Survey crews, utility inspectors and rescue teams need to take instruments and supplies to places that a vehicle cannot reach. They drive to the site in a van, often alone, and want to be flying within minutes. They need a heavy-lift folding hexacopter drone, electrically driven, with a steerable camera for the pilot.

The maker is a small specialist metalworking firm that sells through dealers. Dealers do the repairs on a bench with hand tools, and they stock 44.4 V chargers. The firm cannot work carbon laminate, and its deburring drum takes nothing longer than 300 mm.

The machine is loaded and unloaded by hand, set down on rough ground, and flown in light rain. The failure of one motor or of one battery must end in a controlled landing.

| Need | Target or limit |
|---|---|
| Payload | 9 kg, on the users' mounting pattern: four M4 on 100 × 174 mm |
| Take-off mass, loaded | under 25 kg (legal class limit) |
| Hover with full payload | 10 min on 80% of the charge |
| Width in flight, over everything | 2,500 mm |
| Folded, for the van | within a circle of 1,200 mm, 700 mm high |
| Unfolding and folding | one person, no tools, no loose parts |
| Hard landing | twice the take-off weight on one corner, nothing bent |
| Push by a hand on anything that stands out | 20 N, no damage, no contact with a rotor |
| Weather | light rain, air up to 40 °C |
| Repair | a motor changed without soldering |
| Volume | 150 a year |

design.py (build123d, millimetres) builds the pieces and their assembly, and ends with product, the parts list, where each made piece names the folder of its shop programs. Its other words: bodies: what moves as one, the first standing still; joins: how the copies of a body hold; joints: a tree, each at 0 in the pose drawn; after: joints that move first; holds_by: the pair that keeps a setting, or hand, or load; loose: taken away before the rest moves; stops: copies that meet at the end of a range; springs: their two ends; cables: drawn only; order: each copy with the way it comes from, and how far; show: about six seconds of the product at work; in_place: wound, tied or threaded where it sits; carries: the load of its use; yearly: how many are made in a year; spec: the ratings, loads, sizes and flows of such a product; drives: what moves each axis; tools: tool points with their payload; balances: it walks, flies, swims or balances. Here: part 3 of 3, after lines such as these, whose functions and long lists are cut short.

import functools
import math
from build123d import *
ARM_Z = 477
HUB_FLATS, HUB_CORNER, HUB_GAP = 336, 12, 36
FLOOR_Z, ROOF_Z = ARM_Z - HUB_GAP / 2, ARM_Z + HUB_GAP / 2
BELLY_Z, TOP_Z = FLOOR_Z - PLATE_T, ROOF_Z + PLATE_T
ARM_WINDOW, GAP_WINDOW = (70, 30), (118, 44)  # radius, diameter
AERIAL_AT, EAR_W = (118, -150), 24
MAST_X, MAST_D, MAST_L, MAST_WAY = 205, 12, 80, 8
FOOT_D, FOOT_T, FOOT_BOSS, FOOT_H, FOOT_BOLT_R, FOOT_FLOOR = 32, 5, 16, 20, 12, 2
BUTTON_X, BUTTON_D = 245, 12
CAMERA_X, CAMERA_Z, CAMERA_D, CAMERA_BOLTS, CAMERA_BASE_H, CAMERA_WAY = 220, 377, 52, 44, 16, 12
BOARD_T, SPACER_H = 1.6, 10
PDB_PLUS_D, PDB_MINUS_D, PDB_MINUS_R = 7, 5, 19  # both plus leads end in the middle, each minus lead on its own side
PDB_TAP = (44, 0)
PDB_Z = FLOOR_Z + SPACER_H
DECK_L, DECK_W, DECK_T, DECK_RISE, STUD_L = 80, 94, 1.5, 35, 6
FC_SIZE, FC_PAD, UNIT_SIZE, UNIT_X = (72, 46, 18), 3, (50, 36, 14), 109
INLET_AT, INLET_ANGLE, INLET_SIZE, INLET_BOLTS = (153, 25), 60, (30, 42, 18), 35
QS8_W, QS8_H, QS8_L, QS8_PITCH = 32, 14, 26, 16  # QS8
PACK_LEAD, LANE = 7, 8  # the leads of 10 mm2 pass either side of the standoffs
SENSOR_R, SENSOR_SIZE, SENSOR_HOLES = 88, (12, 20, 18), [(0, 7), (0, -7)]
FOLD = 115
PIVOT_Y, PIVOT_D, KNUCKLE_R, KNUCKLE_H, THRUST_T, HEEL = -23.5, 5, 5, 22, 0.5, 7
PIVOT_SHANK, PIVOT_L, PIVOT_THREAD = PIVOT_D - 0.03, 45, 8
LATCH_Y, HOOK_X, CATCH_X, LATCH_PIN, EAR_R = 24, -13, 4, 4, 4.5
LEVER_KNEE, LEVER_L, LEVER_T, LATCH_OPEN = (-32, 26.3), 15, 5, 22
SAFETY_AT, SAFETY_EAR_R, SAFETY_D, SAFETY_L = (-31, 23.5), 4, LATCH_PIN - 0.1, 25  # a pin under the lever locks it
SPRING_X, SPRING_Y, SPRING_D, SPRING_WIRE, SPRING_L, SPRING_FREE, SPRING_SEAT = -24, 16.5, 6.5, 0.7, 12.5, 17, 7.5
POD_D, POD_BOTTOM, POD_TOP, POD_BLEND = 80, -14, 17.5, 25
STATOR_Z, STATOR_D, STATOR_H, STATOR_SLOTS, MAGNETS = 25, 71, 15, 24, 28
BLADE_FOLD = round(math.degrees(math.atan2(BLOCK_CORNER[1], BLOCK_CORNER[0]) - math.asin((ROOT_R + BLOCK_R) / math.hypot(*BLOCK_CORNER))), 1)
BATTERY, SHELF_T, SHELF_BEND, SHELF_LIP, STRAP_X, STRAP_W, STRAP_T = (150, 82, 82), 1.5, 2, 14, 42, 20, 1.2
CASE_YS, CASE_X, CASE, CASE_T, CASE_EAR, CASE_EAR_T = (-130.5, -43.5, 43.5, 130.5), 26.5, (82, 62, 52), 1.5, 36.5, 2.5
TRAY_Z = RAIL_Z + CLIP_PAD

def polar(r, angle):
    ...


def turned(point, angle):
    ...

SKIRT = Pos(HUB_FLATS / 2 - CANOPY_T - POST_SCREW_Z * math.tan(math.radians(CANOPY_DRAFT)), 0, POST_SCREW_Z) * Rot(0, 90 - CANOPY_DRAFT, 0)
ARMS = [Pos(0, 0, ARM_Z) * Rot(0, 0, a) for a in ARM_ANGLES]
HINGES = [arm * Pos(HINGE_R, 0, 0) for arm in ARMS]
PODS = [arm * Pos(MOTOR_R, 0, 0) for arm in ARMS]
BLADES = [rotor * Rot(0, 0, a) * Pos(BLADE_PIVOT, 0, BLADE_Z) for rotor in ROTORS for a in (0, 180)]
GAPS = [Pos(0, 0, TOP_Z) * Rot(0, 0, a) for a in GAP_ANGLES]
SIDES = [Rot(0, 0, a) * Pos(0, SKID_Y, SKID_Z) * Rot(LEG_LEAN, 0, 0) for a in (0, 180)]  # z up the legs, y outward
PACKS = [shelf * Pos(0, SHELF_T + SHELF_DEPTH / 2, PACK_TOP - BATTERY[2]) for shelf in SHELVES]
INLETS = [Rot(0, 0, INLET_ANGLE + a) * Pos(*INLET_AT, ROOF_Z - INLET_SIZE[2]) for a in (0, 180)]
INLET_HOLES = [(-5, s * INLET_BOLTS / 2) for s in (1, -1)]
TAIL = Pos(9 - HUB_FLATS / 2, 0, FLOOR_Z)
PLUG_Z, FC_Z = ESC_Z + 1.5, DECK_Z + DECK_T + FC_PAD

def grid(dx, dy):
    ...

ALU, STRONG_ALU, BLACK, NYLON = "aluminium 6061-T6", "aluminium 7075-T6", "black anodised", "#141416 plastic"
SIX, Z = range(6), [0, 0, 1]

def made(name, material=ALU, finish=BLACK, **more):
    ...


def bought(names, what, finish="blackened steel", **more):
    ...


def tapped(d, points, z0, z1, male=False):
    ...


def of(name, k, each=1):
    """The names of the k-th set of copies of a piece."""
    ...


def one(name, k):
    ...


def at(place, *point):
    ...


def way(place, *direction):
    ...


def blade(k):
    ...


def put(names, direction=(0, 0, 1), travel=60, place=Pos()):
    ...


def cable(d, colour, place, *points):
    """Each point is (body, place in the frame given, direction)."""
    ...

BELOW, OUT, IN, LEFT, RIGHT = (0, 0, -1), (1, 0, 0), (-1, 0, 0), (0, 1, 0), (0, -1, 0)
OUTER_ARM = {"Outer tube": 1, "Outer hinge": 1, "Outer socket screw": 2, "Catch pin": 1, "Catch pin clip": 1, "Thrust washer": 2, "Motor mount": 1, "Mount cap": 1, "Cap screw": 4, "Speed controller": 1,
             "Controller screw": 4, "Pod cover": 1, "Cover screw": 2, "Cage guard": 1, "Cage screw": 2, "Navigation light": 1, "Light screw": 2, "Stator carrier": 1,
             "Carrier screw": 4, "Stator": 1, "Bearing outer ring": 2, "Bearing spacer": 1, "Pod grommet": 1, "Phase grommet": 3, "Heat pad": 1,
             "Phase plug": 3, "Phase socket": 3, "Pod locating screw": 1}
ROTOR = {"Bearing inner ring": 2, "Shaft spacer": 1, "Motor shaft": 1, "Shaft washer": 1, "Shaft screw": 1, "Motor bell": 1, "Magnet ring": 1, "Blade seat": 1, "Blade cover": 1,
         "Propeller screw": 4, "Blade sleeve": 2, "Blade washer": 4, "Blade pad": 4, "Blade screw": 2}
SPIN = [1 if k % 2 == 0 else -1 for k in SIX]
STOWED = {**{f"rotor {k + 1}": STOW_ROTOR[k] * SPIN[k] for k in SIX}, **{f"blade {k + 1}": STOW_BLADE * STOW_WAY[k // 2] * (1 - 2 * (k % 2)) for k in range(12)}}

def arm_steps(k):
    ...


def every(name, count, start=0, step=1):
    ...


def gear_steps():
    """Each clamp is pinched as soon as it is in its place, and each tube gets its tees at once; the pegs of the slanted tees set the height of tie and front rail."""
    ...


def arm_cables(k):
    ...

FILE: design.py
def hub_cables():
    f, lead_z, board, leads = "frame", ROOF_Z - INLET_SIZE[2] / 2, PDB_Z + BOARD_T, []
    back, front = INLET_AT[0] - INLET_SIZE[0] / 2, INLET_AT[0] + INLET_SIZE[0] / 2 + QS8_L
    unit, fc, near_end = TOP_Z + 8, FC_Z + 7, UNIT_X - UNIT_SIZE[0] / 2
    # Each pack has its own pair of leads to the board; the plus lead runs through a current sensor.
    for pack, turn in zip(PACKS, (0, 180)):
        lane = Rot(0, 0, INLET_ANGLE + turn)
        for s, colour, end in ((1, "red", (0, PDB_PLUS_D / 2)), (-1, "black", (PDB_MINUS_R, 0))):
            pin = INLET_AT[1] + s * QS8_PITCH / 2
            lead = cable(PACK_LEAD, colour, lane, (f, (front, pin, lead_z), OUT), (f, (front + 28 + 7 * s, INLET_AT[1] + 28, lead_z - 14), (0.1, 1, -0.75)))
            leads.append({**lead, "through": lead["through"] + [[f, at(pack, -12 * s + 18, 22, BATTERY[2]), way(pack, -0.7, 0, -1)]]})
            leads.append(cable(PACK_LEAD, colour, lane, (f, (back, pin, lead_z), IN), (f, (SENSOR_R + SENSOR_SIZE[0] / 2, s * LANE, lead_z), IN),
                               (f, (44, s * LANE, lead_z), IN), (f, (*end, board), (-0.4, 0, -1))))
        leads.append(cable(1.6, "black", lane, (f, (SENSOR_R - SENSOR_SIZE[0] / 2, LANE + 7, lead_z), IN), (f, (61, 26, ROOF_Z), (-0.5, 0.2, 1)),
                           (f, (*turned((6, FC_SIZE[1] / 2), -INLET_ANGLE), fc), (*turned((0, -1), -INLET_ANGLE), 0))))
    window, gap = polar(ARM_WINDOW[0], 30), polar(GAP_WINDOW[0], 60)
    leads += [
        cable(2.5, "red", Pos(), (f, (*PDB_TAP, PDB_Z + BOARD_T), Z), (f, (window[0] - 2, window[1] - 10, ROOF_Z), (0.4, 0.3, 1)), (f, (near_end, 12, unit), OUT)),
        cable(2.5, "black", Pos(), (f, (near_end, -4, unit), IN), (f, (FC_SIZE[0] / 2, -4, fc), IN)),
        cable(2.5, "black", Pos(), (f, (-near_end, 0, unit), OUT), (f, (-FC_SIZE[0] / 2, 0, fc), OUT)),
        cable(3, "black", Pos(), (f, (FC_SIZE[0] / 2, -14, fc), OUT), (f, (window[0] + 2, 9 - window[1], TOP_Z), (0.3, 0, -1)), (f, (100, -8, ARM_Z + 5), OUT),
              (f, (MAST_X - 16, 0, ARM_Z), OUT), (f, (MAST_X, 0, ROOF_Z), Z), (f, (MAST_X, 0, TOP_Z + FOOT_FLOOR + MAST_L), Z)),
        cable(1.6, "black", Pos(), (f, (FC_SIZE[0] / 2, 8, fc), OUT), (f, (window[0] + 7, window[1] - 8, TOP_Z), (0.3, 0, -1)), (f, (100, 10, ARM_Z), OUT),
              (f, (BUTTON_X - 30, 8, ARM_Z - 6), OUT), (f, (BUTTON_X, 0, TOP_Z - 18), (1, 0, 0.5))),
        cable(3, "black", Pos(), (f, (near_end, -13, unit), IN), (f, (window[0] - 4, 7 - window[1], TOP_Z - 1), (0, -0.3, -1)), (f, (90, -14, FLOOR_Z + 8), OUT),
              (f, (CAMERA_X - 18, -4, FLOOR_Z + 12), OUT), (f, (CAMERA_X, -2, BELLY_Z), BELOW)),
        cable(2, "black", Pos(), (f, (FC_SIZE[0] / 2, 16, fc), OUT), (f, (window[0] - 6, window[1] - 5, TOP_Z), (0.3, 0, -1)), (f, (90, 14, FLOOR_Z + 8), OUT),
              (f, (CAMERA_X - 18, 4, FLOOR_Z + 12), OUT), (f, (CAMERA_X - 1.5, 1.5, BELLY_Z), BELOW)),
        cable(2.5, "black", Pos(), (f, (-near_end, -10, unit), OUT), (f, (-40, -60, unit + 2), OUT), (f, (30, -60, unit + 2), OUT), (f, (window[0] + 5, -window[1] - 2, TOP_Z), (0.5, 0.5, -1)),
              (f, (100, -14, FLOOR_Z + 14), OUT), (f, (CAMERA_X - 18, 0, FLOOR_Z + 16), OUT), (f, (CAMERA_X + 1.5, 1.5, BELLY_Z), BELOW)),
        cable(1.6, "black", Pos(), (f, (-FC_SIZE[0] / 2, 10, fc), IN), (f, (-window[0] - 5, window[1] - 9, TOP_Z), (-0.3, 0, -1)), (f, (-105, 8, ARM_Z - 6), IN), (f, at(TAIL, 6, 0, 6), IN))]
    edge, start = UNIT_SIZE[1] / 2, [(f, (-UNIT_X, UNIT_SIZE[1] / 2, unit), LEFT), (f, (-100, 70, unit + 4), (1, 1, 0))]
    other = [(f, (-UNIT_X, -edge, unit), RIGHT), (f, (-95, -68, unit + 6), (1, -0.6, 0)), (f, (0, -78, unit + 6), OUT)]
    for s, first in ((-1, start), (1, other)):
        leads.append(cable(2, "black", Pos(), *first, (f, (s * gap[0], -s * gap[1], TOP_Z), (0.4 * s, -0.4 * s, -1)), (f, (s * 95, s * -132, ARM_Z - 4), (s, -s * 0.8, 0)),
                           (f, (s * AERIAL_AT[0], s * AERIAL_AT[1], TOP_Z - 7), Z)))
    return leads


product = {
    "name": "Heavy-lift folding hexacopter",
    "yearly": 150,
    "balances": True,
    "pieces": {
        **made("Lower plate"), **made("Upper plate"), **made("Root saddle"), **made("Root clamp"), **made("Canopy", "ASA", "#34383e plastic"), **made("Canopy post"),
        **made("Controller deck", "phenolic laminate", NYLON), **made("Distribution board", "FR4", "green"), **made("Speed controller", "FR4", "green"),
        **made("Mast foot"), **made("Mast"), **made("Inner tube"), **made("Outer tube"),
        **made("Inner hinge", STRONG_ALU), **made("Outer hinge", STRONG_ALU), **made("Latch hook", "stainless steel 420", "blackened steel"),
        **made("Latch spring", "stainless steel 304", "stainless steel"), **made("Motor mount"), **made("Mount cap"), **made("Pod cover"), **made("Cage guard", "PA6", NYLON),
        **made("Stator carrier"), **made("Bearing spacer", finish="aluminium"), **made("Shaft spacer", finish="aluminium"),
        **made("Motor shaft", "stainless steel 303", "stainless steel"), **made("Motor bell"),
        **made("Blade seat"), **made("Blade cover"), **made("Blade sleeve", "stainless steel 303", "stainless steel"),
        **made("Anticlockwise blade", "PA6-GF30", NYLON), **made("Clockwise blade", "PA6-GF30", NYLON),
        **made("Leg socket"), **made("Leg", STRONG_ALU), **made("Skid", STRONG_ALU), **made("Brace"), **made("Tie"), **made("Front rail"), **made("Rear rail"), **made("Skid pad", "foam", "black foam"),
        **made("Tee half", "PA6-GF30", NYLON), **made("Right slant half", "PA6-GF30", NYLON), **made("Left slant half", "PA6-GF30", NYLON), **made("Cross block"), **made("Tube clamp"),
        **made("Equipment tray"), **made("Instrument case", "ASA", NYLON), **made("Battery shelf", "aluminium 5052-H32"),
        **bought("Inner socket screw, Outer socket screw", "ISO4762 M3x4", "stainless steel"), **bought("Pod locating screw", "ISO7380 M3x4", "stainless steel"),
        **bought("Controller screw", "ISO4762 M3x6"), **bought("Carrier screw", "ISO4762 M3x8"),
        **bought("Cap screw", "ISO4762 M3x14"), **bought("Propeller screw", "ISO4762 M3x25"), **bought("Shaft screw", "ISO4762 M4x8"), **bought("Root bolt", "ISO4762 M4x16"),
        **bought("Leg socket screw", "ISO4762 M4x10"),
        **bought("Pinch bolt, Leg bolt", "ISO4762 M4x25"), **bought("Tee screw", "TAPPING 2.9x13"), **bought("Blade screw", "ISO4762 M5x20"),
        **bought("Board foot screw, Deck screw", "ISO7380 M3x6"), **bought("Mast screw", "ISO4762 M3x12"), **bought("Case screw", "ISO7380 M3x10"),
        **bought("Cage screw", "ISO7380 M3x12"), **bought("Light screw", "ISO7380 M3x14"), **bought("Tray screw, Floor screw, Roof screw", "ISO7380 M4x8"),
        **bought("Standoff screw, Post screw, Canopy screw, Socket screw, Sensor screw, Gimbal screw, Cover screw, Root locating screw", "ISO7380 M3x8"),
        **bought("Case nut, Mast nut", "ISO10511 M3"), **bought("Leg nut, Pinch nut", "ISO10511 M4"), **bought("Wing nut", "DIN315 M4"), **bought("Lock washer", "DIN137 M4"), **bought("Antenna nut", "ISO4035 M6"),
        **bought("Pivot pin", "close-tolerance button head bolt M5 x 45, ground shank 37 long", "stainless steel", material="stainless steel 420", grams=7.8,
                 threads=tapped(PIVOT_D, [(0, 0)], PIVOT_THREAD - PIVOT_L, -PIVOT_L, True)),
        **bought("Pivot nut", "ISO7040 M5", "stainless steel"), **bought("Hook pin clip, Catch pin clip", "DIN6799 3.2", "stainless steel"),
        **bought("Hook pin, Catch pin", "hardened clevis pin 4 f7, grip 22, grooved for an E-clip", "stainless steel", material="stainless steel 420", grams=2.6),
        **bought("Safety pin", "ball detent pin 4 x 25 with knob and lanyard", material="stainless steel 303", grams=3.4),
        **bought("Bearing outer ring, Bearing inner ring", "BEARING 6900", "steel"),
        **bought("Arming button", "push button M12 x 0.75, 24 V 0.5 A", "#a02018 plastic", material="PC", grams=4, threads=tapped(BUTTON_D, [(0, 0)], 0, -14, True)),
        **bought("Button nut", "panel nut M12 x 0.75", "nickel", material="brass C360", grams=1, threads=tapped(BUTTON_D, [(0, 0)], 0, 2)),
        **bought("Canopy washer", "rubber washer 3.2 x 7 x 1", "black rubber", material="rubber EPDM", grams=0.05),
        **bought("Arm grommet", "cable grommet for a tube 30 x 1.2", "black rubber", material="rubber EPDM", grams=3),
        **bought("Pod grommet", "slit three-way strain-relief grommet for a bore of 20", "black rubber", material="rubber EPDM", grams=5),
        **bought("Phase grommet", "sealing grommet for a lead of 3.6 in a bore of 5.6", "black rubber", material="silicone", grams=0.1),
        **bought("Phase plug", "bullet plug 3.5 mm 60 A", "gold", material="brass C360", grams=0.8), **bought("Phase socket", "bullet socket 3.5 mm 60 A", "gold", material="brass C360", grams=0.5),
        **bought("Camera grommet", "cable grommet for a bore of 12", "black rubber", material="rubber EPDM", grams=0.4),
        **bought("Heat pad", "insulating thermal gap pad 12 x 36 x 1, 6 W/mK", "grey rubber", material="silicone", grams=1.4),
        **bought("Damping pad", "self-adhesive damping foam 72 x 46 x 3", "black foam", material="foam", grams=2),
        **bought("Mast grommet", "cable grommet for a bore of 8", "black rubber", material="rubber EPDM", grams=0.3),
        **bought("Battery pad", "self-adhesive anti-slip strip 150 x 15 x 1.5", "black rubber", material="silicone", grams=3.9),
        **bought("Shelf tape", "self-adhesive foam tape 10 x 2, 70 long", "black foam", material="foam", grams=0.2),
        **bought("Shaft washer", "thick washer 4.3 x 12 x 1.6", "stainless steel", material="stainless steel 304", grams=1.2),
        **bought("Thrust washer", "phenolic friction washer 5.2 x 9.5 x 0.5", NYLON, material="phenolic laminate", grams=0.04), **bought("Blade washer", "PTFE washer 8.2 x 20 x 0.5", NYLON, material="PTFE", grams=0.3),
        **bought("Blade pad", "silicone washer 8.2 x 20 x 1.5, 40 Shore A", "black rubber", material="silicone", grams=0.5),
        **bought("Hub standoff", "hexagon standoff M3 x 36, female both ends", BLACK, material=ALU, grams=2, threads=tapped(3, [(0, 0)], 0, HUB_GAP)),
        **bought("Board standoff", "hexagon standoff M3 x 10, female both ends", BLACK, material=ALU, grams=0.5, threads=tapped(3, [(0, 0)], 0, SPACER_H)),
        **bought("Deck standoff", "hexagon standoff M3 x 35, male and female", BLACK, material=ALU, grams=2.4,
                 threads=tapped(3, [(0, 0)], 0, -STUD_L, True) + tapped(3, [(0, 0)], DECK_RISE, DECK_RISE - 8)),
        **bought("Stator", "frameless outrunner motor 7115, 24 slots, 28 magnets, 120 rpm/V, 44.4 V 50 A", "copper", material="copper", grams=265),
        **bought("Magnet ring", "frameless outrunner motor 7115, 24 slots, 28 magnets, 120 rpm/V, 44.4 V 50 A", "#26292d paint", material="mild steel S235", grams=135),
        **bought("Navigation light", "LED navigation light 12 V 1 W", "#9a9fa3 plastic", material="PC", grams=7),
        **bought("Tail light", "LED status light 5 V 0.5 W", "#505458 plastic", material="PC", grams=5),
        **bought("Arm socket", "XT60PW-F board socket 60 A", "yellow plastic", material="PA6", grams=4), **bought("Arm plug", "XT60 cable plug 60 A", "yellow plastic", material="PA6", grams=4),
        **bought("Arm fuse", "board fuse 60 A, 75 V DC", NYLON, material="PBT-GF30", grams=1),
        **bought("Battery socket", "QS8 socket 150 A in a screw-on holder", NYLON, material="PA6", grams=36, threads=tapped(3, INLET_HOLES, 0, INLET_SIZE[2])),
        **bought("Battery plug", "QS8-S anti-spark cable plug 150 A", NYLON, material="PA6", grams=24),
        **bought("Current sensor", "Hall current sensor 200 A, 5 V 0.1 W, window of 9", NYLON, material="PBT-GF30", grams=12, threads=tapped(3, SENSOR_HOLES, 0, SENSOR_SIZE[2])),
        **bought("Battery", "lithium-ion battery pack 12S2P of 21700 cells, 44.4 V 8 Ah, 90 A and 140 A peak, with protection board and thermistor", "#1c1e22 plastic", material="PVC", grams=1800),
        **bought("Battery strap", "hook-and-loop battery strap 20 x 500 with buckle", "black fabric", material="fabric", grams=8, flexible=True),
        **bought("Flight controller", "flight controller with three inertial units and two barometers, 5 V 2.5 W", "#45484d plastic", material="ABS", grams=75),
        **bought("Power module", "power module 18 to 60 V in, 5 V 3 A and 12 V 2 A out, fused, with voltage sense", BLACK, material=ALU, grams=40),
        **bought("Radio", "control, telemetry and video radio 2.4 GHz, 5 V 4 W", BLACK, material=ALU, grams=45),
        **bought("Satellite antenna", "satellite receiver with compass 5 V 0.5 W", NYLON, material="ASA", grams=55),
        **bought("Blade antenna", "blade antenna 2.4 GHz with M6 stud", "#6d737b plastic", material="ASA", grams=18, threads=tapped(6, [(0, 0)], 0, -7, True)),
        **bought("Gimbal base", "two-axis camera gimbal with brushless servo motors, 12 V 6 W", NYLON, material=ALU, grams=70, threads=tapped(3, [at(p, 0, 0, 0)[:2] for p in grid(CAMERA_BOLTS, CAMERA_BOLTS)], 0, -7)),
        **bought("Gimbal yoke", "two-axis camera gimbal with brushless servo motors, 12 V 6 W", NYLON, material=ALU, grams=80),
        **bought("Camera", "two-axis camera gimbal with brushless servo motors, 12 V 6 W", NYLON, material="ABS", grams=90),
        **bought("Skid plug, Rail plug", "ribbed tube plug for tube 14 x 1.5", NYLON, material="TPE", grams=1),
    },
    "bodies": {
        "frame": ["Lower plate-1"],
        **{f"outer arm {k + 1}": [n for name, each in OUTER_ARM.items() for n in of(name, k, each)] for k in SIX},
        **{f"hook {k + 1}": of("Latch hook", k) for k in SIX}, **{f"safety pin {k + 1}": of("Safety pin", k) for k in SIX},
        **{f"bell {k + 1}": [n for name, each in ROTOR.items() for n in of(name, k, each)] for k in SIX},
        **{f"blade body {k + 1}": [blade(k)] for k in range(12)},
        "yoke": ["Gimbal yoke-1"], "camera": ["Camera-1"],
    },

    "joins": [
        *[[one(a, k), one(b, k), how] for k in SIX for a, b, how in (
            ("Inner tube", "Inner hinge", "glue"), ("Outer tube", "Outer hinge", "glue"), ("Outer tube", "Mount cap", "clamp"),
            ("Hook pin clip", "Hook pin", "snap"), ("Catch pin clip", "Catch pin", "snap"), ("Stator", "Stator carrier", "glue"), ("Magnet ring", "Motor bell", "glue"),
            ("Motor shaft", "Motor bell", "press"), ("Arm grommet", "Inner tube", "press"), ("Pod grommet", "Motor mount", "press"))],
        *[[one("Bearing outer ring", k), one("Stator carrier", k // 2), "glue"] for k in range(12)],
        *[[one(a, k), one(b, k // 3), how] for k in range(18) for a, b, how in (("Phase grommet", "Motor mount", "press"), ("Phase socket", "Speed controller", "solder"))],
        *[[one(a, k), one("Inner tube", k // 2), "clamp"] for k in range(12) for a in ("Root saddle", "Root clamp")],
        *[[one(name, k), "Distribution board-1", "solder"] for k in SIX for name in ("Arm socket", "Arm fuse")],
        # The plugs hold by their sprung contacts and pull out by hand
        *[[one(f"{kind} plug", k), one(f"{kind} socket", k), "press"] for kind, count in (("Arm", 6), ("Battery", 2), ("Phase", 18)) for k in range(count)],
        # The straps close by buckle and hook-and-loop
        *[[one("Battery strap", k), one(b, k // 2), "tie"] for k in range(4) for b in ("Battery", "Battery shelf")],
        *[[one(a, k), one("Skid", k // 2), "press"] for k in range(4) for a in ("Skid pad", "Skid plug")],
        *[[one("Tee half", k), b, "clamp"] for k in range(16) for b in (one("Leg", k // 2 % 4), one("Skid" if k < 8 else "Brace", k // 4 % 2))],
        *[[one(f"{hand} slant half", k), b, "clamp"] for hand in ("Right", "Left") for k, leg in enumerate((0, 3, 1, 2)) for b in (one("Leg", leg), "Front rail-1" if k < 2 else "Tie-1")],
        *[[one("Cross block", k), b, "clamp"] for k in range(2) for b in (one("Brace", k), "Rear rail-1")],
        *[[one("Tube clamp", k), "Front rail-1" if k < 4 else "Rear rail-1" if k < 8 else one("Leg", k // 2 - 4), "clamp"] for k in range(16)],
        *[[one("Rail plug", k), "Rear rail-1", "press"] for k in range(2)],
        ["Camera grommet-1", "Lower plate-1", "press"], ["Mast grommet-1", "Upper plate-1", "press"], ["Mast-1", "Mast foot-1", "glue"], ["Satellite antenna-1", "Mast-1", "glue"],
        # These are self-adhesive or sit on double-sided tape, and peel off for a change
        *[[one("Battery pad", k), one("Battery shelf", k // 2), "glue"] for k in range(4)], *[[one("Shelf tape", k), one("Battery shelf", k // 5), "glue"] for k in range(10)],
        *[[one("Heat pad", k), one("Motor mount", k), "glue"] for k in SIX], ["Damping pad-1", "Controller deck-1", "glue"], ["Flight controller-1", "Damping pad-1", "glue"],
        ["Power module-1", "Upper plate-1", "glue"], ["Radio-1", "Upper plate-1", "glue"], ["Tail light-1", "Lower plate-1", "glue"],
    ],
    "joints": [
        # The safety pin goes in only under a lever that is right up.
        *[{"name": f"safety {k + 1}", "type": "slide", "on": "frame", "moves": f"safety pin {k + 1}", "at": at(HINGES[k], *SAFETY_AT, 0), "axis": Z, "range": [0, SAFETY_L + 5], "loose": True} for k in SIX],
        *[{"name": f"latch {k + 1}", "type": "hinge", "on": "frame", "moves": f"hook {k + 1}", "at": at(HINGES[k], HOOK_X, LATCH_Y, 0), "axis": Z, "range": [0, LATCH_OPEN]} for k in SIX],
        # The hook holds the arm spread. Folded, the arm is held by its friction washers: 2 kN and 4 N m, against 3.3 N m with the craft on its side.
        # An arm folds right in only when the next ones are folded too;
        *[{"name": f"fold {k + 1}", "type": "hinge", "on": "frame", "moves": f"outer arm {k + 1}", "at": at(HINGES[k], 0, PIVOT_Y, 0), "axis": [0, 0, -1], "range": [0, FOLD],
           "holds_by": [one("Latch hook", k), one("Catch pin", k)],
           "after": {**STOWED, **{f"latch {j + 1}": LATCH_OPEN for j in SIX}, f"fold {(k - 2) % 6 + 1}": 50, f"fold {(k - 1) % 6 + 1}": 99}} for k in SIX],
        *[{"name": f"rotor {k + 1}", "type": "hinge", "on": f"outer arm {k + 1}", "moves": f"bell {k + 1}", "at": at(PODS[k], 0, 0, STATOR_Z), "axis": [0, 0, SPIN[k]]} for k in SIX],
        *[{"name": f"blade {k + 1}", "type": "hinge", "on": f"bell {k // 2 + 1}", "moves": f"blade body {k + 1}", "at": at(BLADES[k], 0, 0, 0), "axis": Z, "range": [-BLADE_FOLD, BLADE_FOLD],
           "holds_by": [one("Blade washer", 2 * k + 1), blade(k)]} for k in range(12)],
        {"name": "camera pan", "type": "hinge", "on": "frame", "moves": "yoke", "at": [CAMERA_X, 0, BELLY_Z - CAMERA_BASE_H], "axis": Z, "range": [-160, 160]},
        {"name": "camera tilt", "type": "hinge", "on": "yoke", "moves": "camera", "at": [CAMERA_X, 0, CAMERA_Z], "axis": [0, 1, 0], "range": [-25, 90]},
    ],
    "stops": [
        *[{"joint": f"fold {k + 1}", "at": a, "between": [one("Outer hinge", k), one("Inner hinge", k)]} for k in SIX for a in (0, FOLD)],
        *[{"joint": f"latch {k + 1}", "at": a, "between": [one("Latch hook", k), one(b, k)]} for k in SIX for a, b in ((0, "Catch pin"), (LATCH_OPEN, "Inner hinge"))],
        *[{"joint": f"blade {k + 1}", "at": a, "between": [blade(k), one("Blade seat", k // 2)]} for k in range(12) for a in (-BLADE_FOLD, BLADE_FOLD)],
    ],
    "springs": [{"copy": one("Latch spring", k), "from": ["frame", at(HINGES[k], SPRING_X, SPRING_Y, 0)], "to": [f"hook {k + 1}", at(HINGES[k], SPRING_X, SPRING_Y + SPRING_L, 0)]} for k in SIX],
    # 120 rpm/V gives 0.08 N m an ampere: 3 N m at 38 A, 4 N m at 50 A. A rotor lifts 4.2 kg at 2,600 rpm and 1.5 N m, and 8.5 kg at 3,700 rpm, 3 N m and 35 V.
    "drives": [*[{"joint": f"rotor {k + 1}", "by": [one("Stator", k), one("Magnet ring", k)], "rated": 3, "peak": 4, "speed": 22200} for k in SIX],
               {"joint": "camera pan", "by": ["Gimbal base-1", "Gimbal yoke-1"], "rated": 0.1, "peak": 0.2, "speed": 90},
               {"joint": "camera tilt", "by": ["Gimbal yoke-1", "Camera-1"], "rated": 0.1, "peak": 0.2, "speed": 90}],
    "tools": [{"on": "Equipment tray-1", "at": [CASE_X, 0, TRAY_Z], "payload_kg": 9}],
    "carries": [{"on": ["Equipment tray-1"], "newtons": 90}],
    # Rails
    #   44.4 V, 67 A in loaded hover, 192 A at rated and 246 A at peak torque: two 12S2P packs in parallel, each with its protection board, a QS8 anti-spark plug of 150 A,
    #     10 mm2 leads and a current sensor, to the distribution board. Either pack alone carries the hover.
    #     Rotor 1 to 6: 11 A hovering, 32 A rated, 41 A peak; a 60 A fuse, XT60, two 3.3 mm2 leads through arm and hinge to its speed controller, three bullet plugs to the stator.
    #     There is no brake or encoder: the speed controller senses the rotor from its windings, and holds it to 50 A by its shunt.
    #   12 V 0.3 A and 3.3 V 0.05 A in each pod, from its speed controller: gate drivers, navigation light (twin lead), processor.
    #   5 V 3 A from the power module (3 A fuse and twin lead from the distribution board): flight controller, and from it radio, satellite antenna, current sensors, tail light and arming button.
    #   12 V 2 A from the power module: camera gimbal, which has its own drivers and encoders.
    # Signals: throttle and telemetry between the flight controller and each speed controller; a lead from each current sensor; a control lead to the gimbal,
    #   and a video lead from it to the radio; a coaxial lead from the radio to each blade antenna.
    # Stop: the arming button or the radio takes the pulses away and every speed controller stops; the two battery plugs open the supply.
    "cables": [lead for k in SIX for lead in arm_cables(k)] + hub_cables(),
    "order": [
        put("Lower plate-1"), put(every("Leg socket", 4), BELOW), put(every("Leg socket screw", 8)),
        put(every("Hub standoff", 8)), put(every("Standoff screw", 16, 0, 2), BELOW), put(every("Board standoff", 4)), put(every("Board foot screw", 4), BELOW),
        {"group": "power board", "steps": [put("Distribution board-1"), put(every("Arm fuse", 6)), put(every("Arm socket", 6))]}, put("@power board"), put(every("Deck standoff", 4)), put("Camera grommet-1"),
        {"group": "gimbal", "steps": [put(["Gimbal base-1", "Gimbal yoke-1", "Camera-1"])]}, put("@gimbal", BELOW), put(every("Gimbal screw", 4)), put("Tail light-1"),
        put(every("Root saddle", 12)), put(every("Floor screw", 24), BELOW), put(every("Root locating screw", 6), BELOW),
        *[step for k in SIX for step in arm_steps(k)], *[put(f"@arm {k + 1}") for k in SIX],
        *[put(of("Arm plug", k), OUT, 12, ARMS[k]) for k in SIX], put(every("Root clamp", 12)), put(every("Root bolt", 24)),
        {"group": "roof", "steps": [
            put("Upper plate-1"), put(every("Canopy post", 6)), put(every("Post screw", 6), BELOW), put(every("Battery socket", 2), BELOW), put(every("Socket screw", 4)),
            put(every("Current sensor", 2), BELOW), put(every("Sensor screw", 4)),
            put(["Power module-1", "Radio-1", "Arming button-1", "Mast foot-1"]), put(every("Mast screw", 3)), put(["Button nut-1", "Mast grommet-1", *every("Mast nut", 3)], BELOW)]},
        put("@roof"), put(every("Standoff screw", 16, 1, 2)), put(every("Roof screw", 24)), put("Controller deck-1"), put(every("Deck screw", 4)), put("Damping pad-1"), put("Flight controller-1"),
        put("Canopy-1", Z, 80), *[put(of(name, k), Z, 20, GAPS[k] * SKIRT) for k in SIX for name in ("Canopy washer", "Canopy screw")], put("Mast-1"), put("Satellite antenna-1"),
        put(every("Blade antenna", 2)), put(every("Antenna nut", 2), BELOW, 20), *gear_steps(),
        put(every("Blade seat", 6)), put(every("Blade sleeve", 12)), put(every("Blade pad", 24, 0, 2)), put(every("Blade washer", 24, 0, 2)), put([blade(k) for k in range(12)]),
        put(every("Blade washer", 24, 1, 2)), put(every("Blade pad", 24, 1, 2)), put(every("Blade cover", 6)), put(every("Propeller screw", 24)), put(every("Blade screw", 12)),
        *[{"put": of("Battery", k), "path": [way(SIDES[k], 0, 0, 14), way(SIDES[k], 0, 5, 0), way(SIDES[k], 350, 0, 0)]} for k in range(2)], {"put": every("Battery strap", 4), "in_place": "tied"},
        *[put(of("Battery plug", k), OUT, 25, INLETS[k]) for k in range(2)],
    ],
    "show": [
        {"move": {**{f"rotor {k + 1}": 1440 for k in SIX}, "camera tilt": 70, "camera pan": 45}, "seconds": 3, "steady": True},
        {"move": {**{name: value + 1440 * name.startswith("rotor") for name, value in STOWED.items()}, **{f"safety {k + 1}": SAFETY_L - 4 for k in SIX}, "camera tilt": 0, "camera pan": 0}, "seconds": 1.2},
        {"move": {f"latch {k + 1}": LATCH_OPEN for k in SIX}, "seconds": 0.4},
        {"move": {f"fold {k + 1}": 112 for k in SIX}, "seconds": 2},
    ],
    "spec": {"grams": 15800, "volts": 44.4, "watts": 3000,
             "loads": [{"on": "Motor mount-1", "newtons": 82, "way": Z, "at": at(PODS[0], 0, 0, POD_TOP)}]},
}
